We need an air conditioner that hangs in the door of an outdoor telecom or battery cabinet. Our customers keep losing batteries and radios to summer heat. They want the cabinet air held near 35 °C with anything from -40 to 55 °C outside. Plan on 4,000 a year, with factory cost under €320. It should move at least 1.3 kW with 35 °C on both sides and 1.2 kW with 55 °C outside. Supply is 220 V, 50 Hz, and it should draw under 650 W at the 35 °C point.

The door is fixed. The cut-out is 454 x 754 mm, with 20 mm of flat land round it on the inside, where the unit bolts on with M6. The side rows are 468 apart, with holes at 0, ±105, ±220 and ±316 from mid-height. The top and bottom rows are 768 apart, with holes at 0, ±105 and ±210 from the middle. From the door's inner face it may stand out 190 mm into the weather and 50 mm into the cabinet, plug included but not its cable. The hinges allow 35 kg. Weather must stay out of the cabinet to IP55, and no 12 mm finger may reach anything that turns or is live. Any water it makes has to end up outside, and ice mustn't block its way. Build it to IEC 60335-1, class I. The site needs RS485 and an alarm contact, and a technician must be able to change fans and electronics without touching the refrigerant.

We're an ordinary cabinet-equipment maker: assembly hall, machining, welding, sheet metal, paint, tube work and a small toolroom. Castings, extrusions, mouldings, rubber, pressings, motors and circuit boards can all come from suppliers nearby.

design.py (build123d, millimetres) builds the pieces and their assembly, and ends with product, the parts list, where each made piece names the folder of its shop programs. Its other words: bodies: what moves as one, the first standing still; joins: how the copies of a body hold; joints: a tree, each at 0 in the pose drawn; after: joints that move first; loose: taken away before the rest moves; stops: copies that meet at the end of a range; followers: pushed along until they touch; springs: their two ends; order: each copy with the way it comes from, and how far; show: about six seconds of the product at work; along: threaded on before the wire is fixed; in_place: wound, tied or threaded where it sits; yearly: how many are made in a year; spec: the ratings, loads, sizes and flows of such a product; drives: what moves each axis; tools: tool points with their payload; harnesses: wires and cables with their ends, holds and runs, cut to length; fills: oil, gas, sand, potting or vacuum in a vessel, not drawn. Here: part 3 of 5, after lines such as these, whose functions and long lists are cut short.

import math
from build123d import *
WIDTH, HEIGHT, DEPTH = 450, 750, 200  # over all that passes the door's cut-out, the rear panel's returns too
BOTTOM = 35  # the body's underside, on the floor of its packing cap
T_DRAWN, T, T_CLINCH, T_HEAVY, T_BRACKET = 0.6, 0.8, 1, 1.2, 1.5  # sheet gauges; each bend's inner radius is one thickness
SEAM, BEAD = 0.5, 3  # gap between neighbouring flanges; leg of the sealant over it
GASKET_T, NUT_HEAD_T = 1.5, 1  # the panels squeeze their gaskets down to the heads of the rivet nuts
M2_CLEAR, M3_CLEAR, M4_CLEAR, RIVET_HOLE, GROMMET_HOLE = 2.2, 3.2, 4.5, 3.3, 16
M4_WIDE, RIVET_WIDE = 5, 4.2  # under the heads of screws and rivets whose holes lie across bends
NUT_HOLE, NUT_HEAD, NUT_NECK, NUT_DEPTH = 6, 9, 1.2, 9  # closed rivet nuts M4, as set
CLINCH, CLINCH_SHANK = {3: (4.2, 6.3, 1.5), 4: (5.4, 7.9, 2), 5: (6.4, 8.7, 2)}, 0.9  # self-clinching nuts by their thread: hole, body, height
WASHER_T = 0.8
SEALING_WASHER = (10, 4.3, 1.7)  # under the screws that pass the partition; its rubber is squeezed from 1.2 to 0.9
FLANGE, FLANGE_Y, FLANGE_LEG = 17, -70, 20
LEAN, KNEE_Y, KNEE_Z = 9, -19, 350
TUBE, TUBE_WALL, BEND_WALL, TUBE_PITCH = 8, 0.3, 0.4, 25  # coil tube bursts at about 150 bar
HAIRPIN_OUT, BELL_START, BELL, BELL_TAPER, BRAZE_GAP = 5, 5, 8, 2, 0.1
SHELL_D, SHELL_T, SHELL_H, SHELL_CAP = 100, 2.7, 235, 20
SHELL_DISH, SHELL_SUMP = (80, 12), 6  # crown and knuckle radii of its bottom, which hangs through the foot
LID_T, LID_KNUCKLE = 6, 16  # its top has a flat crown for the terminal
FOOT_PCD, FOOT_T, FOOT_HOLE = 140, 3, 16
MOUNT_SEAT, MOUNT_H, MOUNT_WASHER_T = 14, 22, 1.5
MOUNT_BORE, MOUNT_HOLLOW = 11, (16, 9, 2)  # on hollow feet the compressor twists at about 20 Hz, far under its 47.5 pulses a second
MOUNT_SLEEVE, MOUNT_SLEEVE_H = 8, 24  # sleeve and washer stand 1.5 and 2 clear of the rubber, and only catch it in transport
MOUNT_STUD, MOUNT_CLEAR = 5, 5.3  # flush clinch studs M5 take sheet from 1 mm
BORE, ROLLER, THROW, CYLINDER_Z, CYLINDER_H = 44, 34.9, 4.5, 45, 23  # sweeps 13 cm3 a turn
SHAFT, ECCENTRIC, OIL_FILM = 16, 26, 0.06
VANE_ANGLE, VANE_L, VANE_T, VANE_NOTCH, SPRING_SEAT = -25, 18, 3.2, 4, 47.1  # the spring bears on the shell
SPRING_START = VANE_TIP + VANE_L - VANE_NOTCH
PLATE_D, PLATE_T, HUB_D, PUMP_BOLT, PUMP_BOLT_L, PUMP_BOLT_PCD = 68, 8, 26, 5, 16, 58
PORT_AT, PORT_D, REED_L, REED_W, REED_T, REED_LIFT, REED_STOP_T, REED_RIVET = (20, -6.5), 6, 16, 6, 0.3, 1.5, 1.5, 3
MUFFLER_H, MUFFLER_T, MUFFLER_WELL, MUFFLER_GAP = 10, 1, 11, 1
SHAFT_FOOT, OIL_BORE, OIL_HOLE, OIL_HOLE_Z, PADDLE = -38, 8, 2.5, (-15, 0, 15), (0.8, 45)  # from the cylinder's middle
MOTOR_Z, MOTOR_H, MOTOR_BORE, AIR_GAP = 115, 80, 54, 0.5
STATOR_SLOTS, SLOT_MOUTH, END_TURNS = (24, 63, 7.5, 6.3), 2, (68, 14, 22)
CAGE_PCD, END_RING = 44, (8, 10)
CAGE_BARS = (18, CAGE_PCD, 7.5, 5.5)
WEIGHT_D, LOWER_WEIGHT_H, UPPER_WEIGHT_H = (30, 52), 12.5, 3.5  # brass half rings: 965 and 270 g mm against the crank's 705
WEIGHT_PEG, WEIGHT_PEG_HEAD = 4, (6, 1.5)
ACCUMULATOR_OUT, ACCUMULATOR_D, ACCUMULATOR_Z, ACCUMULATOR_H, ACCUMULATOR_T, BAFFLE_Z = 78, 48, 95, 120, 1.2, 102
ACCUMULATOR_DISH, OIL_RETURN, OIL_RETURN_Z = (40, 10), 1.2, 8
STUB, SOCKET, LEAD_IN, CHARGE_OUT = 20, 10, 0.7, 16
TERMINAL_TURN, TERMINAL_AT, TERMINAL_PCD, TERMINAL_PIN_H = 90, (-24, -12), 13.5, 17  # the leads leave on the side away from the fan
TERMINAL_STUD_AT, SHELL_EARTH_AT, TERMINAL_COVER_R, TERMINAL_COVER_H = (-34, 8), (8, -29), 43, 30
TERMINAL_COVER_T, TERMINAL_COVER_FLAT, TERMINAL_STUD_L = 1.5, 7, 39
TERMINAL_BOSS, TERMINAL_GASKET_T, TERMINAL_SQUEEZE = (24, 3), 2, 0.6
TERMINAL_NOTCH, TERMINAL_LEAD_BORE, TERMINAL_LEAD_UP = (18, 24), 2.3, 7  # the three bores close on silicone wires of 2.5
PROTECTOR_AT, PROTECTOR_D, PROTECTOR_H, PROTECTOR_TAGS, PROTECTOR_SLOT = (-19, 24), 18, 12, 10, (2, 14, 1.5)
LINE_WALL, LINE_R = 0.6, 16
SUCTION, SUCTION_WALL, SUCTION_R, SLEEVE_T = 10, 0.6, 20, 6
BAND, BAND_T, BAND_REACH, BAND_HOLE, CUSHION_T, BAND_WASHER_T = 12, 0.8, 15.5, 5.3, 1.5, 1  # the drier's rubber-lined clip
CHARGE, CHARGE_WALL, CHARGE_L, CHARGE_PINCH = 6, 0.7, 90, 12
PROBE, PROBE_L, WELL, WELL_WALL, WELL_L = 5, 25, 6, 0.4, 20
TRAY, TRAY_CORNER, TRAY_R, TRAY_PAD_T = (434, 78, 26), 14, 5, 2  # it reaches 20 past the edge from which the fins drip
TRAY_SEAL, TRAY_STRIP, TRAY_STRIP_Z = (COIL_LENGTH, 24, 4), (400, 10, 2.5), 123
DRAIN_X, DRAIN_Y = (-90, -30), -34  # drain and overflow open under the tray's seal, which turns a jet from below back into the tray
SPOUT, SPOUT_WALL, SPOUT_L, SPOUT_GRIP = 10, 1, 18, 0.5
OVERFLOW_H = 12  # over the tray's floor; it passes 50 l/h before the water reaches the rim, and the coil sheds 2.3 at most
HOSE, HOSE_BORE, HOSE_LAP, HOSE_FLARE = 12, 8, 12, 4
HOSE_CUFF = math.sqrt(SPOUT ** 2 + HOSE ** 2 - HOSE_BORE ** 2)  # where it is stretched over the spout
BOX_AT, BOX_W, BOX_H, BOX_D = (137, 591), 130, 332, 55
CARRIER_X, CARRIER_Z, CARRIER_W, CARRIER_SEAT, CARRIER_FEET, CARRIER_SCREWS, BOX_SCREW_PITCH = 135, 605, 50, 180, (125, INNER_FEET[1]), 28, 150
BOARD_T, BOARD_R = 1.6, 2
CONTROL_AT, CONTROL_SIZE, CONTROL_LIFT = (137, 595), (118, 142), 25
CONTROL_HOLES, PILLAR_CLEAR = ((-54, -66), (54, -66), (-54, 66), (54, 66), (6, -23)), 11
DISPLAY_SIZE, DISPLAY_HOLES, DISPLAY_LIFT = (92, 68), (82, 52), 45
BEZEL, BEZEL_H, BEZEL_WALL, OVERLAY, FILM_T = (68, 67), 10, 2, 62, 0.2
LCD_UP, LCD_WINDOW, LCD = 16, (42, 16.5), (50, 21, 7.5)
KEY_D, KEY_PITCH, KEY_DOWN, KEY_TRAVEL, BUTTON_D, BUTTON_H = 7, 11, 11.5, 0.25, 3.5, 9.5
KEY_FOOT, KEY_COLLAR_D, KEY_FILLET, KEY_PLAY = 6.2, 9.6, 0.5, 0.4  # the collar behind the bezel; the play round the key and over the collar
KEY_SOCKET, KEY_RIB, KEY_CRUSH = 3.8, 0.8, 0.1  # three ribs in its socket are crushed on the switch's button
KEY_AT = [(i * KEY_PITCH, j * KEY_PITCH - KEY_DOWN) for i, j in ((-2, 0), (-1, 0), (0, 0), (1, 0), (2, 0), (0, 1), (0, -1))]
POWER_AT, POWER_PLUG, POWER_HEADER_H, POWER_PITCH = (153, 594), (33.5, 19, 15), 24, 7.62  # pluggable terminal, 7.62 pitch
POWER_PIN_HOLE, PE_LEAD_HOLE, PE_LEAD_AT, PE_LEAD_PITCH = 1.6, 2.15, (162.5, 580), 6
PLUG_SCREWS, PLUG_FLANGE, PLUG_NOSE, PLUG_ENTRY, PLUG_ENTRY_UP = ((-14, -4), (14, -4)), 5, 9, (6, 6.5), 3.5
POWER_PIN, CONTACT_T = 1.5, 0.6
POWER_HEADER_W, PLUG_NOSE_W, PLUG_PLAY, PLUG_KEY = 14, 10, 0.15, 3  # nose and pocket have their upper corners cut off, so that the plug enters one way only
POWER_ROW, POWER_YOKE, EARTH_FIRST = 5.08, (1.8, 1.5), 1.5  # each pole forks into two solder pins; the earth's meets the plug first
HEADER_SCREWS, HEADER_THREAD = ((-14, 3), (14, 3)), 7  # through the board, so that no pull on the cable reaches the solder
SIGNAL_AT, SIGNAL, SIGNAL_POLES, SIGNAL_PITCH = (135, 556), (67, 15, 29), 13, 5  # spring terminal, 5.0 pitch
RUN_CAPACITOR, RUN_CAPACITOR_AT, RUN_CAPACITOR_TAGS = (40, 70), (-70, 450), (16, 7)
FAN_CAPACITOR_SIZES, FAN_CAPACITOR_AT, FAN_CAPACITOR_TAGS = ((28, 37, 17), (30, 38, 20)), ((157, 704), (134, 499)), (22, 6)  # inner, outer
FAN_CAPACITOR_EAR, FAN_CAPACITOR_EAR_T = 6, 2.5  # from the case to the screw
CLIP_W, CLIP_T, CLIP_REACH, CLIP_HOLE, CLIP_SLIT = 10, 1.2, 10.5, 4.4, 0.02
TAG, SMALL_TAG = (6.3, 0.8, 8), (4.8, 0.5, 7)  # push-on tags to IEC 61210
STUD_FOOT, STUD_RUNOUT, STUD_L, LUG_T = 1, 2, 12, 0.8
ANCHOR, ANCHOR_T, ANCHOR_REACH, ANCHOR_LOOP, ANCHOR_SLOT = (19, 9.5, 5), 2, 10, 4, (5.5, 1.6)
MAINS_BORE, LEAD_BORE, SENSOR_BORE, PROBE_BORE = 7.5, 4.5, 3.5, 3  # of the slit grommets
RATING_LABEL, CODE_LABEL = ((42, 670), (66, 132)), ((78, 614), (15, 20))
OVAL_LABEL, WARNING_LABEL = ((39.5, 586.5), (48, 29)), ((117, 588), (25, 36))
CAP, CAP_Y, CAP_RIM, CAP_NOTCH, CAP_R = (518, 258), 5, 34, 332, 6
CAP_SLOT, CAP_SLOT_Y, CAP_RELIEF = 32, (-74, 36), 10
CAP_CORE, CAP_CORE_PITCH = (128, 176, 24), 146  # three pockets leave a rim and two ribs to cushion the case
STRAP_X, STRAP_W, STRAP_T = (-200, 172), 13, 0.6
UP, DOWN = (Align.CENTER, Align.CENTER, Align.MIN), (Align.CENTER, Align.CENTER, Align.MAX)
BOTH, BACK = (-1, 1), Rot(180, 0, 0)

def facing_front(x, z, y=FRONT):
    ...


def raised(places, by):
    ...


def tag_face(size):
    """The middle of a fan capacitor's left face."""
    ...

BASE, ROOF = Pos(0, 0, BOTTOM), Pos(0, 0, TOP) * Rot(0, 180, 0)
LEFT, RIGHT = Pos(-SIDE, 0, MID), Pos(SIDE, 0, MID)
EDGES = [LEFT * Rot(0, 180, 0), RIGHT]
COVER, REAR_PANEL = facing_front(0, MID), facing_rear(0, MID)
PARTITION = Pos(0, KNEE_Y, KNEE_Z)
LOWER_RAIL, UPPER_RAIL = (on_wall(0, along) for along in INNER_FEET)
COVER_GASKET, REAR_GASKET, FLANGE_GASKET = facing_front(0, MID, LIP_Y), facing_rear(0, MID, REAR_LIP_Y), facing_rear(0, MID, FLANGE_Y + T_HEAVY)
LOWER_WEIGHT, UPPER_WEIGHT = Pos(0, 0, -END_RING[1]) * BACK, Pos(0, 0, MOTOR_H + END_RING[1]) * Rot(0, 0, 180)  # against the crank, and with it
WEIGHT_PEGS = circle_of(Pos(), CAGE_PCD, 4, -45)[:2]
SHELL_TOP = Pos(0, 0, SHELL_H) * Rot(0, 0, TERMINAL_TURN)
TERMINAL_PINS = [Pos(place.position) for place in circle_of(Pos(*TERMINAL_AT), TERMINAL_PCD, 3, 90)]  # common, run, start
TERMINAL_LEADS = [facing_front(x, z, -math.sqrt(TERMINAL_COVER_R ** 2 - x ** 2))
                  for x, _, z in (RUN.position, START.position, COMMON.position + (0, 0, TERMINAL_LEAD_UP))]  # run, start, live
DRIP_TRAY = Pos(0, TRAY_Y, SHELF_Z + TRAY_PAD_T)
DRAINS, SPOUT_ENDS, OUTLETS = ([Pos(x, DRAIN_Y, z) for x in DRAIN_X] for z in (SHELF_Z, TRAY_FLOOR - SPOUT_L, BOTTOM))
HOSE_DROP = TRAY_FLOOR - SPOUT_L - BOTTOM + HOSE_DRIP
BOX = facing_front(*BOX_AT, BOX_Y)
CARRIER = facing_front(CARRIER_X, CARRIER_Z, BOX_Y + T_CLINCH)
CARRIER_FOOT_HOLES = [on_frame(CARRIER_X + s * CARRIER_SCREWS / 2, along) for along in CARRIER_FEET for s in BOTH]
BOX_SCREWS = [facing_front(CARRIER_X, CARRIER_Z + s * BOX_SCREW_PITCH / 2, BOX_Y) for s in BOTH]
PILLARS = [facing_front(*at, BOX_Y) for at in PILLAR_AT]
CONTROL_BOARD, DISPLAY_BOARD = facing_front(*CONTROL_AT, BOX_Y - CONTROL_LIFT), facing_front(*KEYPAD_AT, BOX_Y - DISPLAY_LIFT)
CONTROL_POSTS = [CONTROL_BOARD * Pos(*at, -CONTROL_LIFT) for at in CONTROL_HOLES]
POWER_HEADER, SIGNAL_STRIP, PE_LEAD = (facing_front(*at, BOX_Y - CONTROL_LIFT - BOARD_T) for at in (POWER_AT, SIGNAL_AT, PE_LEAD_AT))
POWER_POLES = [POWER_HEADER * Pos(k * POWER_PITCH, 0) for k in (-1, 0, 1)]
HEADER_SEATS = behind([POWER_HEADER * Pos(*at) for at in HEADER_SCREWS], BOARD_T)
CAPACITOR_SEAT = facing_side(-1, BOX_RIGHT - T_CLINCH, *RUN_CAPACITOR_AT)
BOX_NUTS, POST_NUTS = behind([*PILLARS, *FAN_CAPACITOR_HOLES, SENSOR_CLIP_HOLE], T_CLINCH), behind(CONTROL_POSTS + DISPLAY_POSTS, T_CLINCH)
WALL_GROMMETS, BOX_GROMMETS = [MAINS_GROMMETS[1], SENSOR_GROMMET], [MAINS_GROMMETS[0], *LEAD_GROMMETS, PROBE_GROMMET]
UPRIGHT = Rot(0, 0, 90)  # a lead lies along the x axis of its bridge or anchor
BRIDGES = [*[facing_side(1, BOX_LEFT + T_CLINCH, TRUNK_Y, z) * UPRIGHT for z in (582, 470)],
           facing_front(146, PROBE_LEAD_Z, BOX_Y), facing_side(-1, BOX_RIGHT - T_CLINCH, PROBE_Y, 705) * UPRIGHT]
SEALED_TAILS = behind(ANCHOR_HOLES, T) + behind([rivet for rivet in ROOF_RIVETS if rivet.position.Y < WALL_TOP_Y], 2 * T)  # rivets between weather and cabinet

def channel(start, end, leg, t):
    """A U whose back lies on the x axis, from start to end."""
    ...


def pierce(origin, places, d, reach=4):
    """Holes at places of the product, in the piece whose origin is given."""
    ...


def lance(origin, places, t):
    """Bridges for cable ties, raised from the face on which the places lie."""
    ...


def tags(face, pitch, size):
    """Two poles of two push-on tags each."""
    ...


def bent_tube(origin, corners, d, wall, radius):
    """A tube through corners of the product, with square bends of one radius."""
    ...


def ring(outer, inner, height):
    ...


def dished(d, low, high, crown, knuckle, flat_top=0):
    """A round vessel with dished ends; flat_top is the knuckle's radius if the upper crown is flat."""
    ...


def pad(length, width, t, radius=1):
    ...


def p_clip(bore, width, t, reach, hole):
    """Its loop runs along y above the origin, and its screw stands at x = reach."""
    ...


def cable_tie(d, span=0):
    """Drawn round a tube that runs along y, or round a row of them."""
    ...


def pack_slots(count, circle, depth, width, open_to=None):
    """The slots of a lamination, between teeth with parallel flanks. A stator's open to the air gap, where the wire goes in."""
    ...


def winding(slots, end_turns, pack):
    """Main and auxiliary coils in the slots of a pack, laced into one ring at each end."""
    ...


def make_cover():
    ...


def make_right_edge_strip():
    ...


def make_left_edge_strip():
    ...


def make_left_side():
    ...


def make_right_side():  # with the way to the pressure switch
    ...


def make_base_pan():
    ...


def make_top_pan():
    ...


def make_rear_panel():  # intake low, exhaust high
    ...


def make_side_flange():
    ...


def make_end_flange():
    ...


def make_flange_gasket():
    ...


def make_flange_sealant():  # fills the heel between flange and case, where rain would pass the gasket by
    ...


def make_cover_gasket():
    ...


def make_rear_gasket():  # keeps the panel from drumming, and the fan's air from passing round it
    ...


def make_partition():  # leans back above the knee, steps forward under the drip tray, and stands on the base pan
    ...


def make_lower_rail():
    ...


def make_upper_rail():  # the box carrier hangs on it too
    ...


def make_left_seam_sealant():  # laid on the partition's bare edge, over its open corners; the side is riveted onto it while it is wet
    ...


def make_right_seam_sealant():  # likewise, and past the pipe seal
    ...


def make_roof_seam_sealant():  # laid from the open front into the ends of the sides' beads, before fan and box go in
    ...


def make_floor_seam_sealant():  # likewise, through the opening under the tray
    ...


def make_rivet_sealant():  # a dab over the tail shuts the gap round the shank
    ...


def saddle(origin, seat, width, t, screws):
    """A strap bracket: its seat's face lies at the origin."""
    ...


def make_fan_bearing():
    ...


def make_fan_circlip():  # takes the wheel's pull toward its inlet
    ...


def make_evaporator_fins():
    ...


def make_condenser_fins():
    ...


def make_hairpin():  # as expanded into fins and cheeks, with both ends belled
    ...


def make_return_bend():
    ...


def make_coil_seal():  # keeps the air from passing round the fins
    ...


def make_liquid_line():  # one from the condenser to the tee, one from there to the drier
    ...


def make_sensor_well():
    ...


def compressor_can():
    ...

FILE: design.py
def make_compressor_shell():
    with BuildPart() as shell:
        with BuildSketch():
            Circle(SHELL_D / 2 - 5)
            with PolarLocations(FOOT_PCD / 4, 3, -90):
                SlotCenterToCenter(FOOT_PCD / 2, 30)
            with PolarLocations(FOOT_PCD / 2, 3, -90):
                Circle(FOOT_HOLE / 2, mode=Mode.SUBTRACT)
        extrude(amount=FOOT_T)
        add(compressor_can())
        with Locations((0, 0, SHELL_CAP), (0, 0, SHELL_H - SHELL_CAP)):
            Cylinder(SHELL_D / 2 + 1, SHELL_T)  # girth welds of the two caps
        add(dished(SHELL_D - 2 * SHELL_T, SHELL_T - SHELL_SUMP, SHELL_H - LID_T, *(r - SHELL_T for r in (*SHELL_DISH, LID_KNUCKLE))), mode=Mode.SUBTRACT)
        with Locations((0, 0, SHELL_H + STUB)):  # discharge stub
            Cylinder(TUBE / 2 + 1, STUB, align=DOWN)
            CounterSinkHole((TUBE + BRAZE_GAP) / 2, TUBE / 2 + LEAD_IN, SOCKET, 60)
            Cylinder(TUBE / 2 - LINE_WALL, STUB + LID_T, align=DOWN, mode=Mode.SUBTRACT)
        with Locations(Pos(SHELL_D / 2, 0, CYLINDER_Z + CYLINDER_H / 2) * Rot(0, 90, 0)):
            Cylinder(SUCTION / 2 + 1, 4 * SHELL_T, mode=Mode.SUBTRACT)  # suction inlet
        with Locations(SHELL_TOP):
            with Locations(TERMINAL_AT):
                Cylinder(TERMINAL_BOSS[0] / 2, 2 * TERMINAL_BOSS[1])  # glass-sealed terminal, with a tag on each pin
            with Locations(*TERMINAL_PINS):
                Cylinder(1.6, TERMINAL_PIN_H - TAG[2], align=UP)
                with Locations(Pos(0, 0, TERMINAL_PIN_H) * UPRIGHT):
                    Box(*TAG, align=DOWN)
            with Locations((*TERMINAL_STUD_AT, TERMINAL_STUD_L)):
                Cylinder(2, TERMINAL_STUD_L + LID_T / 2, align=DOWN)  # M4 stud for the terminal cover
            with Locations(SHELL_EARTH_AT):
                add(make_earth_stud())
    return shell.part


def make_accumulator():
    inlet = CYLINDER_Z + CYLINDER_H / 2 - ACCUMULATOR_Z
    stubs = [(Pos(0, y, ACCUMULATOR_H + STUB), d) for y, d in ((0, SUCTION), (CHARGE_OUT, CHARGE))]
    with BuildPart() as accumulator:
        with BuildSketch(Plane.XY.offset(ACCUMULATOR_H / 2)):  # strap, and its saddle on the shell
            Circle(ACCUMULATOR_D / 2 + 1)
            Rectangle(ACCUMULATOR_OUT / 2, 20, align=(Align.MAX, Align.CENTER))
            with Locations((-ACCUMULATOR_OUT, 0)):
                Circle(SHELL_D / 2, mode=Mode.SUBTRACT)
        extrude(amount=16)
        add(dished(ACCUMULATOR_D, 0, ACCUMULATOR_H, *ACCUMULATOR_DISH))
        for mouth, d in stubs:
            with Locations(mouth):
                Cylinder(d / 2 + 1, STUB + SOCKET, align=DOWN)
        add(dished(ACCUMULATOR_D - 2 * ACCUMULATOR_T, ACCUMULATOR_T, ACCUMULATOR_H - ACCUMULATOR_T, *(r - ACCUMULATOR_T for r in ACCUMULATOR_DISH)), mode=Mode.SUBTRACT)
        Cylinder(SUCTION / 2 + 0.5, 4, mode=Mode.SUBTRACT)
        add(bent_tube(Pos(), [(0, 0, ACCUMULATOR_H - 30), (0, 0, inlet), (SHELL_D / 2 - SOCKET - ACCUMULATOR_OUT, 0, inlet)], SUCTION + 2, 1, SUCTION_R))  # stand pipe
        with Locations(facing_front(0, OIL_RETURN_Z, 0)):
            Cylinder(OIL_RETURN / 2, SUCTION, align=UP, mode=Mode.SUBTRACT)  # oil that gathers in the can bleeds back to the pump
        for mouth, d in stubs:
            with Locations(mouth):
                CounterSinkHole((d + BRAZE_GAP) / 2, d / 2 + LEAD_IN, SOCKET, 60)
                Cylinder(d / 2 - SUCTION_WALL, STUB + SOCKET, align=DOWN, mode=Mode.SUBTRACT)
    return accumulator.part


def make_accumulator_baffle():  # its shut middle throws liquid past the stand pipe
    with BuildPart() as baffle:
        Cylinder(ACCUMULATOR_D / 2 - ACCUMULATOR_T, T, align=UP)
        with PolarLocations(ACCUMULATOR_D / 3, 6):
            Hole(3.5)
    return baffle.part


def make_compressor_cylinder():  # about its middle; the vane slides along +x
    with BuildPart() as cylinder:
        with BuildSketch():
            Circle(SHELL_D / 2 - SHELL_T)
            Circle(BORE / 2, mode=Mode.SUBTRACT)
            Rectangle(BORE / 2 + VANE_L + 1, VANE_T + OIL_FILM, align=(Align.MIN, Align.CENTER), mode=Mode.SUBTRACT)
            with BuildLine(mode=Mode.PRIVATE) as relief:
                CenterArc((0, 0), 39, 57, 66)
            with PolarLocations(0, 3, 0, 270):
                SlotArc(relief.edge(), 9, mode=Mode.SUBTRACT)  # relief slots behind the spot welds; the oil drains through them
            with PolarLocations(PUMP_BOLT_PCD / 2, 4, 45):
                Circle(PUMP_BOLT / 2, mode=Mode.SUBTRACT)
        extrude(amount=CYLINDER_H / 2, both=True)
        with Locations(Pos(SHELL_D / 2, 0) * Rot(0, 90, 0)):  # the spring's bore, drilled from the rim
            Cylinder(4.3, SHELL_D / 2 - SPRING_START + 1, align=DOWN, mode=Mode.SUBTRACT)
        with Locations(Rot(0, 0, -VANE_ANGLE) * Pos(SHELL_D / 2, 0) * Rot(0, 90, 0)):  # suction port
            Cylinder(SUCTION / 2, SHELL_D / 2, align=DOWN, mode=Mode.SUBTRACT)
            Cylinder(SUCTION / 2 + 1, SOCKET, align=DOWN, mode=Mode.SUBTRACT)
    return cylinder.part


def bearing_plate(hub):
    with BuildPart() as plate:
        Cylinder(PLATE_D / 2, PLATE_T, align=UP)
        Cylinder(HUB_D / 2, hub, align=UP)
        Hole((SHAFT + OIL_FILM) / 2)
        with PolarLocations(PUMP_BOLT_PCD / 2, 4, 45):
            Hole(PUMP_BOLT / 2 + 0.25)
    return plate.part


def make_compressor_main_bearing():
    with BuildPart() as plate:
        add(bearing_plate(42))
        with Locations(PORT_AT):
            Hole(PORT_D / 2)
            with Locations((0, REED_L, PLATE_T)):
                Hole(REED_RIVET / 2, PLATE_T / 2)
    return plate.part


def make_discharge_reed():  # about its port, which it shuts against backflow
    with BuildPart() as reed:
        with BuildSketch():
            SlotCenterPoint((0, REED_L / 2), (0, REED_L), REED_W)
            Circle(PORT_D / 2 + 1)
            with Locations((0, REED_L)):
                Circle(REED_RIVET / 2, mode=Mode.SUBTRACT)
        extrude(amount=REED_T)
    return reed.part


def make_reed_stop():  # the backing plate that limits the reed's lift, with the rivet of both
    heel, root, tip = REED_L + REED_W / 2, REED_L - REED_W / 2, -PORT_D / 2
    with BuildPart() as stop:
        with BuildSketch(Plane.YZ):
            with BuildLine():
                for z in (0, REED_STOP_T):
                    TangentArc((root, z), (tip, z + REED_LIFT), tangent=(-1, 0))
                Polyline((root, 0), (heel, 0), (heel, REED_STOP_T), (root, REED_STOP_T))
                Line((tip, REED_LIFT), (tip, REED_LIFT + REED_STOP_T))
            make_face()
        extrude(amount=REED_W / 2, both=True)
        with Locations((0, REED_L)):
            Cylinder(REED_RIVET / 2, PLATE_T / 2 + REED_T, align=DOWN)
            Cylinder(REED_RIVET / 2 + 1, 2 * REED_STOP_T, align=UP)
    return stop.part


def make_compressor_muffler():  # drawn in four lobes between the bolts; the gas leaves round the bearing's hub
    with BuildPart() as muffler:
        Cylinder(PLATE_D / 2, MUFFLER_T, align=UP)
        for inset, mode in ((0, Mode.ADD), (MUFFLER_T, Mode.SUBTRACT)):
            with BuildSketch() as lobes:
                Circle(PLATE_D / 2 - MUFFLER_T - inset)
                with PolarLocations(PUMP_BOLT_PCD / 2, 4, 45):
                    Circle(MUFFLER_WELL / 2 + inset, mode=Mode.SUBTRACT)
                    Rectangle(MUFFLER_WELL, MUFFLER_WELL + 2 * inset, align=(Align.MIN, Align.CENTER), mode=Mode.SUBTRACT)
                fillet(lobes.vertices().group_by(SortBy.DISTANCE)[-1].filter_by(lambda v: abs(v.Y) > 1), 2 * MUFFLER_T - inset)
            extrude(amount=MUFFLER_H - inset, mode=mode)
        Hole(HUB_D / 2 + MUFFLER_GAP)
        with PolarLocations(PUMP_BOLT_PCD / 2, 4, 45):
            Hole(PUMP_BOLT / 2 + 0.25)
    return muffler.part


def make_pump_bolt():  # M5, ISO 4017
    with BuildPart() as bolt:
        with BuildSketch():
            RegularPolygon(4, 6, major_radius=False)
        extrude(amount=3.5)
        Cylinder(PUMP_BOLT / 2, PUMP_BOLT_L, align=DOWN)
    return bolt.part


def make_compressor_lower_bearing():
    return bearing_plate(20)


def make_compressor_stator():  # laminations; the flats let gas and oil pass
    with BuildPart() as stator:
        with BuildSketch():
            Circle(SHELL_D / 2 - SHELL_T)
            Rectangle(SHELL_D - 11, SHELL_D - 11, mode=Mode.INTERSECT)
            Circle(MOTOR_BORE / 2, mode=Mode.SUBTRACT)
        extrude(amount=MOTOR_H)
        extrude(pack_slots(*STATOR_SLOTS, open_to=MOTOR_BORE), amount=MOTOR_H, mode=Mode.SUBTRACT)
    return stator.part


def make_compressor_winding():
    return winding(STATOR_SLOTS, END_TURNS, MOTOR_H)


def make_compressor_rotor():  # laminations, shrunk on the shaft
    with BuildPart() as rotor:
        add(ring(MOTOR_BORE - 2 * AIR_GAP, SHAFT, MOTOR_H))
        extrude(pack_slots(*CAGE_BARS), amount=MOTOR_H, mode=Mode.SUBTRACT)
    return rotor.part


def make_rotor_cage():  # cast into the laminations; two pegs on each end ring are riveted over its counterweight
    with BuildPart() as cage:
        extrude(pack_slots(*CAGE_BARS), amount=MOTOR_H)
        with Locations((0, 0, -END_RING[1]), (0, 0, MOTOR_H)):
            add(ring(CAGE_PCD + END_RING[0], CAGE_PCD - END_RING[0], END_RING[1]))
        for seat, height in ((LOWER_WEIGHT, LOWER_WEIGHT_H), (UPPER_WEIGHT, UPPER_WEIGHT_H)):
            with Locations(*[seat * peg for peg in raised(WEIGHT_PEGS, height)]):
                Cylinder(WEIGHT_PEG / 2, height, align=DOWN)
                Cylinder(WEIGHT_PEG_HEAD[0] / 2, WEIGHT_PEG_HEAD[1], align=UP)
    return cage.part


def make_counterweight(height):  # the pair cancels both the force and the couple of eccentric and roller
    with BuildPart() as weight:
        add(ring(WEIGHT_D[1], WEIGHT_D[0], height))
        split(bisect_by=Plane.YZ)
        with Locations(*WEIGHT_PEGS):
            Hole(WEIGHT_PEG / 2)
    return weight.part


def make_compressor_shaft():  # about the cylinder's middle
    pack = MOTOR_Z - CYLINDER_Z - CYLINDER_H / 2
    with BuildPart() as shaft:
        with Locations((-THROW, 0)):
            Cylinder(ECCENTRIC / 2, CYLINDER_H - OIL_FILM)
        with Locations((0, 0, SHAFT_FOOT)):
            Cylinder(SHAFT / 2, pack + MOTOR_H + 5 - SHAFT_FOOT, align=UP)
            Cylinder(OIL_BORE / 2, pack - SHAFT_FOOT, align=UP, mode=Mode.SUBTRACT)
        with Locations(*[facing_front(0, z, 0) for z in OIL_HOLE_Z]):
            Cylinder(OIL_HOLE / 2, ECCENTRIC, align=UP, mode=Mode.SUBTRACT)  # to both bearings and the roller
    return shaft.part


def make_oil_paddle():  # a strip with half a twist in the shaft's bore lifts the oil from the sump
    with BuildPart() as paddle:
        with BuildSketch(mode=Mode.PRIVATE) as strip:
            Rectangle(math.sqrt(OIL_BORE ** 2 - PADDLE[0] ** 2), PADDLE[0])
        add(Solid.extrude_linear_with_rotation(strip.face(), (0, 0, 0), (0, 0, PADDLE[1]), -180))
    return paddle.part


def make_compressor_roller():
    with BuildPart() as roller:
        Cylinder(ROLLER / 2, CYLINDER_H - OIL_FILM)
        Hole((ECCENTRIC + OIL_FILM) / 2)
    return roller.part


def make_compressor_vane():  # its tip lies at the origin
    with BuildPart() as vane:
        Box(VANE_L, VANE_T, CYLINDER_H - OIL_FILM, align=(Align.MIN, Align.CENTER, Align.CENTER))
        fillet(vane.edges().filter_by(Axis.Z).group_by(Axis.X)[0], 1.5)
        with Locations((VANE_L, 0)):
            Box(2 * VANE_NOTCH, VANE_T, 8.6, mode=Mode.SUBTRACT)
    return vane.part


def make_vane_spring():
    return ring(8, 6.6, SPRING_SEAT - SPRING_START)


def terminal_outline(more=0):
    """About the shell's axis, beside the discharge stub."""
    with BuildSketch() as outline:
        Circle(TERMINAL_COVER_R + more)
        with Locations((more - TERMINAL_COVER_FLAT, 0)):
            Rectangle(SHELL_D, SHELL_D, align=(Align.MIN, Align.CENTER), mode=Mode.SUBTRACT)
        fillet(outline.vertices(), 5 + more)
    return outline.sketch


def terminal_notch(more, mode):
    with Locations((TERMINAL_AT[0], -TERMINAL_COVER_R)):
        Box(TERMINAL_NOTCH[0] + 2 * more, 2 * TERMINAL_COVER_H, TERMINAL_NOTCH[1] + more, align=UP, mode=mode)


def make_terminal_cover():  # its nut draws the rim into the gasket, and the notch down on the grommet
    rim = TERMINAL_GASKET_T - TERMINAL_SQUEEZE
    with BuildPart() as cap:
        extrude(Pos(0, 0, rim) * terminal_outline(), amount=TERMINAL_COVER_H - rim)
        fillet(cap.edges().group_by(Axis.Z)[-1], 2.5)
        offset(amount=-TERMINAL_COVER_T, openings=cap.faces().sort_by(Axis.Z)[0])
        with Locations((*PROTECTOR_AT, TERMINAL_COVER_H)):
            Box(*PROTECTOR_SLOT[:2], TERMINAL_COVER_H - PROTECTOR_H + PROTECTOR_SLOT[2], align=DOWN)  # parts the protector's tags, and presses it on the shell
        with Locations(TERMINAL_STUD_AT):
            Hole(M4_CLEAR / 2)
        terminal_notch(0, Mode.SUBTRACT)
    return cap.part


def make_terminal_gasket():  # moulded to the shell's top
    with BuildPart() as gasket:
        extrude(Pos(0, 0, TERMINAL_GASKET_T) * terminal_outline(TERMINAL_COVER_T), amount=-LID_KNUCKLE / 2)
        add(Pos(0, 0, -SHELL_H) * compressor_can(), mode=Mode.SUBTRACT)
        for at, d in ((TERMINAL_AT, TERMINAL_BOSS[0] + SEAM), (PROTECTOR_AT, PROTECTOR_D + SEAM), (TERMINAL_STUD_AT, M4_CLEAR)):
            with Locations(at):
                Hole(d / 2)
    return gasket.part


def make_terminal_grommet():  # a bore for each lead, and lips on both sides of the cover's wall
    t, foot = TERMINAL_COVER_T, Pos(0, 0, TERMINAL_GASKET_T)
    with BuildPart() as groove:
        extrude(terminal_outline() - terminal_outline(-t), amount=TERMINAL_COVER_H)
        terminal_notch(TERMINAL_SQUEEZE, Mode.SUBTRACT)
    with BuildPart() as grommet:
        extrude(foot * (terminal_outline(t) - terminal_outline(-2 * t)), amount=TERMINAL_COVER_H)
        terminal_notch(t, Mode.INTERSECT)
        add(groove.part, mode=Mode.SUBTRACT)
        pierce(Pos(), TERMINAL_LEADS, TERMINAL_LEAD_BORE, 10)
    return grommet.part


def make_overload_protector():
    with BuildPart() as protector:
        Cylinder(PROTECTOR_D / 2, PROTECTOR_H, align=UP)
        with Locations((0, 0, PROTECTOR_H)):
            Box(PROTECTOR_SLOT[0] + 0.1, PROTECTOR_D, PROTECTOR_SLOT[2], align=DOWN, mode=Mode.SUBTRACT)
        with Locations(Pos(0, 0, PROTECTOR_H) * UPRIGHT), GridLocations(0, PROTECTOR_TAGS, 1, 2):
            Box(*TAG, align=UP)
    return protector.part


def make_compressor_mount():
    neck, top, bore = FOOT_HOLE / 2, MOUNT_SEAT + FOOT_T, MOUNT_BORE / 2
    hollow, depth, roof = MOUNT_HOLLOW
    with BuildPart() as mount:
        with BuildSketch(Plane.XZ):
            Polygon((hollow / 2, 0), (13, 0), (12, MOUNT_SEAT), (neck, MOUNT_SEAT), (neck, top), (10, top), (neck, MOUNT_H),
                    (bore, MOUNT_H), (bore, depth + roof), (hollow / 2, depth), align=None)
        revolve(axis=Axis.Z)
    return mount.part


def make_mount_sleeve():
    return ring(MOUNT_SLEEVE, MOUNT_CLEAR, MOUNT_SLEEVE_H)


def make_mount_washer():
    return ring(20, MOUNT_CLEAR, MOUNT_WASHER_T)


# Condensate

def make_drip_tray():
    with BuildPart() as tray:
        with BuildSketch():
            RectangleRounded(*TRAY[:2], TRAY_CORNER)
        extrude(amount=TRAY[2])
        fillet(tray.edges().group_by(Axis.Z)[0], TRAY_R)
        offset(amount=-T_DRAWN, openings=tray.faces().sort_by(Axis.Z)[-1])
        pierce(DRIP_TRAY, DRAINS, SPOUT + BRAZE_GAP)
    return tray.part


def make_tray_pad():
    with BuildPart() as foam:
        add(pad(TRAY[0] - 2 * TRAY_R, TRAY[1] - 2 * TRAY_R, TRAY_PAD_T, TRAY_CORNER - TRAY_R))
        with BuildSketch():  # notches for the grommets
            with Locations(*[(x, TRAY[1] / 2) for x in DRAIN_X]):
                SlotCenterToCenter(2 * (KNEE_Y - DRAIN_Y), 24, 90)
        extrude(amount=TRAY_PAD_T, mode=Mode.SUBTRACT)
    return foam.part


def make_tray_seal():  # from the fins' underside to the tray's rear wall, so that no air passes under the coil
    return pad(*TRAY_SEAL)


def make_tray_strip():  # inside the cover; it presses the tray against the partition
    return pad(*TRAY_STRIP)


def make_drain_spout():
    return ring(SPOUT, SPOUT - 2 * SPOUT_WALL, SPOUT_L)


def make_overflow_spout():  # stands dry until the drain is blocked, and has its own way out
    return ring(SPOUT, SPOUT - 2 * SPOUT_WALL, SPOUT_L + OVERFLOW_H)


def make_drain_hose():  # about the spout's end; it hangs plumb and has no valve, so that no water stands in it to freeze
    with BuildPart() as hose:
        with BuildSketch(Plane.XZ):
            Polygon((HOSE_BORE / 2, -HOSE_DROP), (HOSE / 2, -HOSE_DROP), (HOSE / 2, -HOSE_FLARE), (HOSE_CUFF / 2, 0), (HOSE_CUFF / 2, HOSE_LAP),
                    (SPOUT / 2, HOSE_LAP), (SPOUT / 2, 0), (HOSE_BORE / 2, -HOSE_FLARE), align=None)
        revolve(axis=Axis.Z)
    return hose.part


def make_hose_tie():
    return cable_tie(HOSE_CUFF)


# Electrics

def make_control_box():  # open to the cover, which closes it
    t = T_CLINCH
    with BuildPart() as box:
        for plane, span, length in ((Plane.XZ, BOX_W, BOX_H), (Plane.YZ, BOX_H, BOX_W)):
            extrude(Pos(0, 0, -t) * (plane * channel(-span / 2, span / 2, BOX_D + t - SEAM, t)), amount=length / 2 - 2 * t, both=True)
        pierce(BOX, BOX_SCREWS, M4_WIDE)
        pierce(BOX, BOX_GROMMETS, GROMMET_HOLE)
        pierce(BOX, [CAPACITOR_SEAT], 8.5)
        pierce(BOX, BOX_NUTS, CLINCH[4][0])
        pierce(BOX, POST_NUTS, CLINCH[3][0])
        lance(BOX, BRIDGES, t)
    return box.part


def make_box_carrier():
    with BuildPart() as carrier:
        add(saddle(CARRIER, CARRIER_SEAT, CARRIER_W, T_HEAVY, raised(CARRIER_FOOT_HOLES, NUT_HEAD_T)))
        pierce(CARRIER, BOX_SCREWS, CLINCH[4][0])
        pierce(CARRIER, CONTROL_POSTS, 9)  # room for the middle post's nut
    return carrier.part

def make_control_board():
    with BuildPart() as board:
        add(pad(*CONTROL_SIZE, BOARD_T, BOARD_R))
        with Locations(*CONTROL_HOLES):
            Hole(M3_CLEAR / 2)
        pierce(CONTROL_BOARD, raised(PILLARS, CONTROL_LIFT), PILLAR_CLEAR)
        pierce(CONTROL_BOARD, [pole * Pos(0, y) for pole in POWER_POLES for y in (0, -POWER_ROW)], POWER_PIN_HOLE)
        pierce(CONTROL_BOARD, HEADER_SEATS, M2_CLEAR)
        pierce(CONTROL_BOARD, [PE_LEAD * Pos(s * PE_LEAD_PITCH / 2, 0) for s in BOTH], PE_LEAD_HOLE)
    return board.part


def make_display_board():
    with BuildPart() as board:
        add(pad(*DISPLAY_SIZE, BOARD_T, BOARD_R))
        with GridLocations(*DISPLAY_HOLES, 2, 2):
            Hole(M3_CLEAR / 2)
    return board.part


def make_keypad_bezel():
    with BuildPart() as bezel:
        with BuildSketch():
            RectangleRounded(*BEZEL, 4)
        extrude(amount=BEZEL_H, taper=1)
        with BuildSketch():
            with GridLocations(0, DISPLAY_HOLES[1], 1, 2):
                SlotCenterToCenter(DISPLAY_HOLES[0], 7)  # ears, behind the cover
        extrude(amount=BEZEL_WALL)
        with BuildSketch():
            RectangleRounded(BEZEL[0] - 2 * BEZEL_WALL, BEZEL[1] - 2 * BEZEL_WALL, 2)
        extrude(amount=BEZEL_H - BEZEL_WALL, taper=1, mode=Mode.SUBTRACT)
        fillet(bezel.edges().group_by(Axis.Z)[-2], BEZEL_WALL / 4)
        fillet(bezel.edges().group_by(Axis.Z)[-1], BEZEL_WALL)
        with BuildSketch():
            with Locations((0, LCD_UP)):
                Rectangle(*LCD_WINDOW)
            with GridLocations(*DISPLAY_HOLES, 2, 2):
                Circle(M3_CLEAR / 2)
        extrude(amount=BEZEL_H, mode=Mode.SUBTRACT)
        with Locations(*KEY_AT):
            Hole(KEY_D / 2 + KEY_PLAY)
    return bezel.part


def make_keypad_overlay():
    with BuildPart() as overlay:
        with BuildSketch():
            RectangleRounded(OVERLAY, OVERLAY, 2)
            with Locations((0, LCD_UP)):
                Rectangle(*LCD_WINDOW, mode=Mode.SUBTRACT)
            with Locations(*KEY_AT):
                Circle(KEY_D / 2 + KEY_PLAY + FILM_T, mode=Mode.SUBTRACT)
        extrude(amount=FILM_T)
    return overlay.part


def make_key():  # heights from the board; pressed on its switch, its collar behind the bezel
    r, socket, collar, rim, draft = KEY_D / 2, KEY_SOCKET / 2, BEZEL_H - BEZEL_WALL - KEY_PLAY, BEZEL_H + 0.6, 0.05
    with BuildPart() as key:
        with BuildSketch(Plane.XZ) as profile:
            with BuildLine():
                Polyline((0, rim + 1.2), (0, BUTTON_H), (socket, BUTTON_H), (socket + draft, KEY_FOOT),
                         (KEY_COLLAR_D / 2, KEY_FOOT), (KEY_COLLAR_D / 2 - draft, collar), (r, collar), (r - draft, rim))
                TangentArc((0, rim + 1.2), (r - draft, rim), tangent=(1, 0))
            make_face()
            fillet([profile.vertices().sort_by_distance(corner)[0] for corner in ((socket, BUTTON_H), (r, collar))], KEY_FILLET)
        revolve(axis=Axis.Z)
        with BuildSketch(Plane.XY.offset(BUTTON_H)):
            with PolarLocations((BUTTON_D + KEY_RIB) / 2 - KEY_CRUSH, 3):
                Circle(KEY_RIB / 2)
        extrude(amount=KEY_FOOT + KEY_FILLET - BUTTON_H)
    return key.part


def make_key_switch():
    with BuildPart() as body:
        Box(6, 6, 3.5, align=UP)
        with GridLocations(0, 4.5, 1, 2):
            Box(9, 0.7, 0.3, align=UP)
        with Locations((0, 0, 2.7 - KEY_TRAVEL)):
            Cylinder(BUTTON_D / 2 + 0.1, 2, align=UP, mode=Mode.SUBTRACT)
    return body.part


def make_key_switch_button():
    with BuildPart() as button:
        with Locations((0, 0, BUTTON_H)):
            Cylinder(BUTTON_D / 2, BUTTON_H - 2.7, align=DOWN)
        chamfer(button.edges().group_by(Axis.Z)[-1], KEY_FILLET)
    return button.part


def make_lcd():
    return pad(*LCD, 0.5)


def plug_nose(play=0):
    with BuildSketch() as nose:
        Rectangle(3 * POWER_PITCH + 2 * play, PLUG_NOSE_W + 2 * play)
        chamfer(nose.vertices().group_by(Axis.Y)[-1], PLUG_KEY)
    return nose.sketch


def pin_yoke():
    with BuildSketch() as yoke:
        SlotCenterPoint((0, -POWER_ROW / 2), (0, 0), POWER_YOKE[0])
    return yoke.sketch


def make_power_header():
    with BuildPart() as header:
        Box(POWER_PLUG[0], POWER_HEADER_W, POWER_HEADER_H, align=UP)
        extrude(Pos(0, 0, POWER_HEADER_H) * plug_nose(PLUG_PLAY), amount=-PLUG_NOSE - 1, mode=Mode.SUBTRACT)
        with Locations(*[(*at, POWER_HEADER_H - HEADER_THREAD) for at in PLUG_SCREWS], *HEADER_SCREWS):
            Cylinder(1, HEADER_THREAD, align=UP, mode=Mode.SUBTRACT)
        with BuildSketch():
            with GridLocations(POWER_PITCH, 0, 3, 1):
                add(pin_yoke())
        extrude(amount=POWER_YOKE[1], mode=Mode.SUBTRACT)
        with GridLocations(POWER_PITCH, 0, 3, 1):
            Hole(POWER_PIN / 2)
    return header.part


def power_pin(tip):  # from under the board into the plug's contact
    with BuildPart() as pin:
        extrude(pin_yoke(), amount=POWER_YOKE[1])
        Cylinder(POWER_PIN / 2, tip, align=UP)
        with Locations((0, 0), (0, -POWER_ROW)):
            Cylinder(POWER_PIN / 2, 2 * BOARD_T, align=DOWN)
        ends = pin.edges().group_by(Axis.Z)
        chamfer(ends[0] + ends[-1], POWER_PIN / 5)
    return pin.part


def make_header_pin():
    return power_pin(POWER_HEADER_H - BOARD_T - EARTH_FIRST)


def make_header_earth_pin():
    return power_pin(POWER_HEADER_H - BOARD_T)


def make_plug_contact():
    with BuildPart() as contact:
        with Locations((0, 0, PLUG_FLANGE)):
            Cylinder(POWER_PIN / 2 + CONTACT_T, PLUG_FLANGE + PLUG_NOSE - 1, align=DOWN)
        with BuildSketch(Plane.XY.offset(PLUG_FLANGE - CONTACT_T)) as cage:
            with Locations((0, PLUG_ENTRY_UP)):
                RectangleRounded(*PLUG_ENTRY, 1)
        extrude(amount=PLUG_FLANGE)
        extrude(Pos(0, 0, CONTACT_T) * offset(cage.sketch, -CONTACT_T, mode=Mode.PRIVATE), amount=PLUG_FLANGE, mode=Mode.SUBTRACT)
        Cylinder(POWER_PIN / 2, PLUG_NOSE, align=DOWN, mode=Mode.SUBTRACT)
    return contact.part


def make_power_plug():  # live, neutral, earth; its origin lies on the header's mouth
    length, width, height = POWER_PLUG
    with BuildPart() as plug:
        add(pad(length, width, height, 2))
        extrude(plug_nose(), amount=-PLUG_NOSE)
        with BuildSketch(Plane.XY.offset(height)):
            with Locations((0, PLUG_ENTRY_UP)), GridLocations(POWER_PITCH, 0, 3, 1):
                RectangleRounded(*PLUG_ENTRY, 1)  # wire entries
            with Locations((0, -3)), GridLocations(POWER_PITCH, 0, 3, 1):
                Rectangle(6, 3.5)  # release slots
            with Locations(*PLUG_SCREWS):
                Circle(2.15)  # wells of the flange screws
        extrude(amount=PLUG_FLANGE - height, mode=Mode.SUBTRACT)
        with Locations(*PLUG_SCREWS):
            Hole(1.15)
        contact = make_plug_contact()
        with GridLocations(POWER_PITCH, 0, 3, 1):
            add(contact, mode=Mode.SUBTRACT)
            Cylinder(POWER_PIN_HOLE / 2, PLUG_NOSE, align=DOWN, mode=Mode.SUBTRACT)
    return plug.part


def make_signal_strip():
    with BuildPart() as strip:
        Box(*SIGNAL, align=UP)
        with BuildSketch(Plane.XY.offset(SIGNAL[2])):
            with Locations((0, -2)), GridLocations(SIGNAL_PITCH, 0, SIGNAL_POLES, 1):
                Rectangle(3.5, 5)  # wire entries
            with Locations((0, 4.5)), GridLocations(SIGNAL_PITCH, 0, SIGNAL_POLES, 1):
                Rectangle(3, 3)  # release slots
        extrude(amount=-9, mode=Mode.SUBTRACT)
    return strip.part


def make_run_capacitor():
    d, h = RUN_CAPACITOR
    with BuildPart() as capacitor:
        Cylinder(d / 2, h, align=UP)
        fillet(capacitor.edges().filter_by(GeomType.CIRCLE), 1)
        Cylinder(4, 10, align=DOWN)  # M8 stud
        tags(Pos(0, 0, h), RUN_CAPACITOR_TAGS, TAG)
    return capacitor.part


def make_fan_capacitor(size):
    screw = size[0] / 2 + FAN_CAPACITOR_EAR
    with BuildPart() as capacitor:
        Box(*size, align=UP)
        fillet(capacitor.edges().filter_by(Axis.X), 1)
        with BuildSketch():
            with Locations((screw - 2.5, 0)):
                RectangleRounded(15, 12, 4)
            with Locations((screw, 0)):
                Circle(2.15, mode=Mode.SUBTRACT)
        extrude(amount=FAN_CAPACITOR_EAR_T)
        tags(tag_face(size), FAN_CAPACITOR_TAGS, SMALL_TAG)
    return capacitor.part


def make_thermistor():  # its lead leaves at +z
    with BuildPart() as probe:
        Cylinder(PROBE / 2, PROBE_L, align=UP)
        fillet(probe.edges().group_by(Axis.Z)[0], 1.5)
    return probe.part


def make_sensor_clip():
    return p_clip(PROBE, CLIP_W, CLIP_T, CLIP_REACH, CLIP_HOLE)


def make_tie_anchor():  # its loop lies at the origin
    length, width, height = ANCHOR
    with BuildPart() as anchor:
        with Locations((0, ANCHOR_REACH / 2)):
            add(pad(width, length, ANCHOR_T, 2))
        Box(width, ANCHOR_LOOP, height, align=UP)
        fillet(anchor.edges().filter_by(Axis.Y).group_by(Axis.Z)[-1], 1)
        with Locations((0, 0, ANCHOR_T)):
            Box(ANCHOR_SLOT[0], ANCHOR_LOOP, ANCHOR_SLOT[1], align=UP, mode=Mode.SUBTRACT)
        with Locations((0, ANCHOR_REACH)):
            Hole(RIVET_HOLE / 2)
    return anchor.part


def make_grommet(bore, t=T):  # pushed in from the side of its flange
    r = GROMMET_HOLE / 2
    with BuildPart() as rubber:
        with BuildSketch(Plane.XZ) as profile:
            Polygon((bore / 2, 2), (bore / 2, -t - 2), (r - 0.5, -t - 2), (r + 1.5, -t), (r, -t), (r, 0), (r + 2.5, 0), (r + 2.5, 2), align=None)
            fillet(profile.vertices().group_by(Axis.Y)[-1], 0.8)
        revolve(axis=Axis.Z)
    return rubber.part


# Labels

def make_rating_label():
    with BuildPart() as label:
        add(pad(*RATING_LABEL[1], FILM_T, 2))
        with Locations(Vector(CODE_LABEL[0]) - RATING_LABEL[0]):
            Box(CODE_LABEL[1][0] + 1, CODE_LABEL[1][1] + 1, 1, mode=Mode.SUBTRACT)
    return label.part


def make_code_label():
    return pad(*CODE_LABEL[1], FILM_T)


def make_warning_label():
    return pad(*WARNING_LABEL[1], FILM_T, 2)


def make_oval_label():
    with BuildPart() as label:
        with BuildSketch():
            Ellipse(OVAL_LABEL[1][0] / 2, OVAL_LABEL[1][1] / 2)
        extrude(amount=FILM_T)
    return label.part


# Packing

def cap_notch():
    with BuildSketch(Plane.XZ) as notch:
        Polygon((-CAP_NOTCH / 2, 0), (CAP_NOTCH / 2, 0), (CAP_NOTCH / 2 + 2, CAP_RIM), (-CAP_NOTCH / 2 - 2, CAP_RIM), align=None)
        with Locations((0, CAP_RIM + CAP_R / 2)):
            Rectangle(CAP_NOTCH + 6 * CAP_R, CAP_R)
        fillet(notch.vertices().filter_by(lambda v: abs(v.X) < CAP_NOTCH / 2 + CAP_R), CAP_R - 1)
    return notch.sketch


def make_packing_cap():  # expanded polystyrene; its origin lies on the floor of its pocket
    with BuildPart() as cap:
        with BuildSketch(Plane.XY.offset(CAP_RIM)):
            with Locations((0, CAP_Y)):
                RectangleRounded(*CAP, 10)
        extrude(amount=-(CAP_RIM + BOTTOM - STRAP_T), taper=1)
        fillet(cap.edges().group_by(Axis.Z)[0], CAP_R)
        with BuildSketch():
            Rectangle(WIDTH, DEPTH + 2)
        extrude(amount=CAP_RIM, taper=-1, mode=Mode.SUBTRACT)
        with BuildSketch():  # between the slots the end walls stand off the case
            with Locations((0, sum(CAP_SLOT_Y) / 2)):
                Rectangle(WIDTH + 2 * CAP_RELIEF, CAP_SLOT_Y[1] - CAP_SLOT_Y[0])
        extrude(amount=CAP_RIM, taper=-1, mode=Mode.SUBTRACT)
        with BuildSketch(Plane.XY.offset(-FLANGE - 1)):  # the front slot takes the flange
            with Locations(*[(0, y) for y in CAP_SLOT_Y]):
                Rectangle(WIDTH + 2 * FLANGE + 1, CAP_SLOT)
        extrude(amount=CAP_RIM + FLANGE + 1, taper=-1, mode=Mode.SUBTRACT)
        with BuildSketch(Plane.XY.offset(-CAP_CORE[2])):
            with GridLocations(CAP_CORE_PITCH, 0, 3, 1):
                RectangleRounded(*CAP_CORE[:2], CAP_R)
        extrude(amount=CAP_CORE[2], taper=-1, mode=Mode.SUBTRACT)
        extrude(cap_notch(), amount=CAP[1], both=True, mode=Mode.SUBTRACT)  # the long walls are cut down to the floor
    return cap.part


def make_packing_strap():
    with BuildPart() as strap:
        with BuildSketch(Plane.YZ):
            RectangleRounded(CAP[1] + 2 * STRAP_T, HEIGHT + 2 * BOTTOM, CAP_R + STRAP_T)
            RectangleRounded(CAP[1], HEIGHT + 2 * (BOTTOM - STRAP_T), CAP_R, mode=Mode.SUBTRACT)
        extrude(amount=STRAP_W / 2, both=True)
    return strap.part


# Standard parts

def pan_screw(d, length, head, height):  # ISO 7045
    with BuildPart() as screw:
        Cylinder(head / 2, height, align=UP)
        fillet(screw.edges().group_by(Axis.Z)[-1], 0.55 * height)
        Cylinder(d / 2, length, align=DOWN)
        with Locations((0, 0, height)), PolarLocations(0, 2, 0, 180):
            Box(d, d / 4, height / 2, align=DOWN, mode=Mode.SUBTRACT)
    return screw.part


def make_panel_screw():
    return pan_screw(4, 10, 8, 3.1)


def make_short_screw():
    return pan_screw(4, 8, 8, 3.1)


def make_stay_screw():
    return pan_screw(5, 8, 9.5, 3.7)


def make_board_screw():
    return pan_screw(3, 6, 5.6, 2.4)


def make_keypad_screw():
    return pan_screw(3, 8, 5.6, 2.4)


def make_plug_screw():
    return pan_screw(2, 10, 4, 1.6)


def make_header_screw():
    return pan_screw(2, 6, 4, 1.6)


def make_panel_washer():
    return ring(9, 4.3, WASHER_T)


def make_stay_washer():
    return ring(10, 5.3, BAND_WASHER_T)


def make_sealing_washer():
    return ring(*SEALING_WASHER)


def make_rivet(grip):  # closed-end blind rivet 3.2, as set in a stack of that grip
    with BuildPart() as rivet:
        with BuildSketch(Plane.XZ):
            with BuildLine():
                Polyline((1, 1.1), (1, 0.3), (0, 0.3), (0, -grip - 3), (1.6, -grip - 3), (2.2, -grip - 1), (2.2, -grip), (1.6, -grip), (1.6, 0), (3.2, 0), (3.2, 0.3))
                TangentArc((1, 1.1), (3.2, 0.3), tangent=(1, 0))
            make_face()
        revolve(axis=Axis.Z)
    return rivet.part


def make_rivet_nut(grip):  # M4, flat head, closed end, as set in a sheet of that grip
    r, neck, fold = NUT_HOLE / 2, -grip - NUT_NECK, NUT_HOLE / 2 + 1
    with BuildPart() as nut:
        with BuildSketch(Plane.XZ):
            Polygon((0, -NUT_DEPTH - 1), (r, -NUT_DEPTH - 1), (r, neck), (fold, neck), (fold, -grip), (r, -grip), (r, 0), (NUT_HEAD / 2, 0), (NUT_HEAD / 2, NUT_HEAD_T),
                    (M4_CLEAR / 2, NUT_HEAD_T), (M4_CLEAR / 2, neck), (2, neck), (2, -NUT_DEPTH), (0, -NUT_DEPTH), align=None)
        revolve(axis=Axis.Z)
    return nut.part


def make_clinch_nut(d):
    hole, body, height = CLINCH[d]
    with BuildPart() as nut:
        Cylinder(body / 2, height, align=UP)
        Cylinder(hole / 2, CLINCH_SHANK, align=DOWN)
        Hole(d / 2)
    return nut.part


def make_nut(d, flats, height, flange=0):
    with BuildPart() as nut:
        with BuildSketch():
            RegularPolygon(flats / 2, 6, major_radius=False)
        extrude(amount=height)
        if flange:
            Cylinder(flange / 2, 0.2 * d, align=UP)
        Hole(d / 2)
    return nut.part


def make_standoff(d, length, flats):  # male-female, its stud 2 d long and its bore 1 deeper
    with BuildPart() as standoff:
        with BuildSketch():
            RegularPolygon(flats / 2, 6, major_radius=False)
        extrude(amount=length)
        Cylinder(d / 2, 2 * d, align=DOWN)
        with Locations((0, 0, length)):
            Cylinder(d / 2, 2 * d + 1, align=DOWN, mode=Mode.SUBTRACT)
    return standoff.part


def make_mount_stud():
    with BuildPart() as stud:
        Cylinder(MOUNT_STUD / 2, 35, align=UP)
        chamfer(stud.edges().group_by(Axis.Z)[-1], 0.6)
    return stud.part


def make_earth_stud():
    with BuildPart() as stud:
        Cylinder(2.75, STUD_FOOT, align=UP)
        Cylinder(2, STUD_L, align=UP)
    return stud.part


if __name__ == "__main__":
    side_flange, end_flange, coil_seal, rivet_sealant = make_side_flange(), make_end_flange(), make_coil_seal(), make_rivet_sealant()
    liquid_line, drain_hose, hose_tie, drain_grommet = make_liquid_line(), make_drain_hose(), make_hose_tie(), make_grommet(SPOUT - SPOUT_GRIP)
    evaporator_fins, condenser_fins, hairpin, return_bend = make_evaporator_fins(), make_condenser_fins(), make_hairpin(), make_return_bend()
    fan_bearing, sensor_well, thermistor, sealing_washer = make_fan_bearing(), make_sensor_well(), make_thermistor(), make_sealing_washer()
    lead_grommet, tie_anchor, anchor_rivet, stay_rivet = make_grommet(LEAD_BORE, T_CLINCH), make_tie_anchor(), make_rivet(T + ANCHOR_T), make_rivet(T_CLINCH + T_HEAVY)
    rivet_nut, base_rivet_nut, rail_rivet_nut, clinch_nut, post_nut = make_rivet_nut(T), make_rivet_nut(T_HEAVY), make_rivet_nut(2 * T), make_clinch_nut(4), make_clinch_nut(3)
    fan_circlip, pump_bolt, header_pin, plug_contact = make_fan_circlip(), make_pump_bolt(), make_header_pin(), make_plug_contact()
    mount, mount_stud, mount_sleeve, mount_washer, mount_nut = make_compressor_mount(), make_mount_stud(), make_mount_sleeve(), make_mount_washer(), make_nut(MOUNT_STUD, 8, 5, 11.8)
    key, key_switch, key_switch_button, plug_screw, header_screw = make_key(), make_key_switch(), make_key_switch_button(), make_plug_screw(), make_header_screw()
    panel_screw, panel_washer, short_screw, board_screw, keypad_screw = make_panel_screw(), make_panel_washer(), make_short_screw(), make_board_screw(), make_keypad_screw()
    ring_rivet, thin_rivet, rivet, thick_rivet = make_rivet(T + T_DRAWN), make_rivet(2 * T), make_rivet(T + T_HEAVY), make_rivet(2 * T_HEAVY)
    pillar, control_post, display_post = make_standoff(4, BOX_D, 7), make_standoff(3, CONTROL_LIFT, 5.5), make_standoff(3, DISPLAY_LIFT, 5.5)
    earth_stud, flange_nut, packing_cap, packing_strap = make_earth_stud(), make_nut(4, 7, 4.6, 10), make_packing_cap(), make_packing_strap()
    assembly = Compound(children=[
        BASE * make_base_pan(),  # Base pan-1
        ROOF * make_top_pan(),  # Top pan-1
        LEFT * make_left_side(),  # Left side-1
        RIGHT * make_right_side(),  # Right side-1
        PARTITION * make_partition(),  # Partition-1
        LOWER_RAIL * make_lower_rail(),  # Lower rail-1
        UPPER_RAIL * make_upper_rail(),  # Upper rail-1
        COVER * make_cover(),  # Cover-1
        REAR_PANEL * make_rear_panel(),  # Rear panel-1
        LEFT * make_left_edge_strip(),  # Left edge strip-1
        RIGHT * make_right_edge_strip(),  # Right edge strip-1
        *[place * side_flange for place in EDGES],  # Side flange
        *[place * end_flange for place in (BASE, ROOF)],  # End flange
        FLANGE_GASKET * make_flange_gasket(),  # Flange gasket-1
        Pos() * make_flange_sealant(),  # Flange sealant-1
        COVER_GASKET * make_cover_gasket(),  # Cover gasket-1
        REAR_GASKET * make_rear_gasket(),  # Rear gasket-1
        Pos() * make_left_seam_sealant(),  # Left seam sealant-1
        Pos() * make_right_seam_sealant(),  # Right seam sealant-1
        Pos() * make_roof_seam_sealant(),  # Roof seam sealant-1
        Pos() * make_floor_seam_sealant(),  # Floor seam sealant-1
        *[place * rivet_sealant for place in SEALED_TAILS],  # Rivet sealant
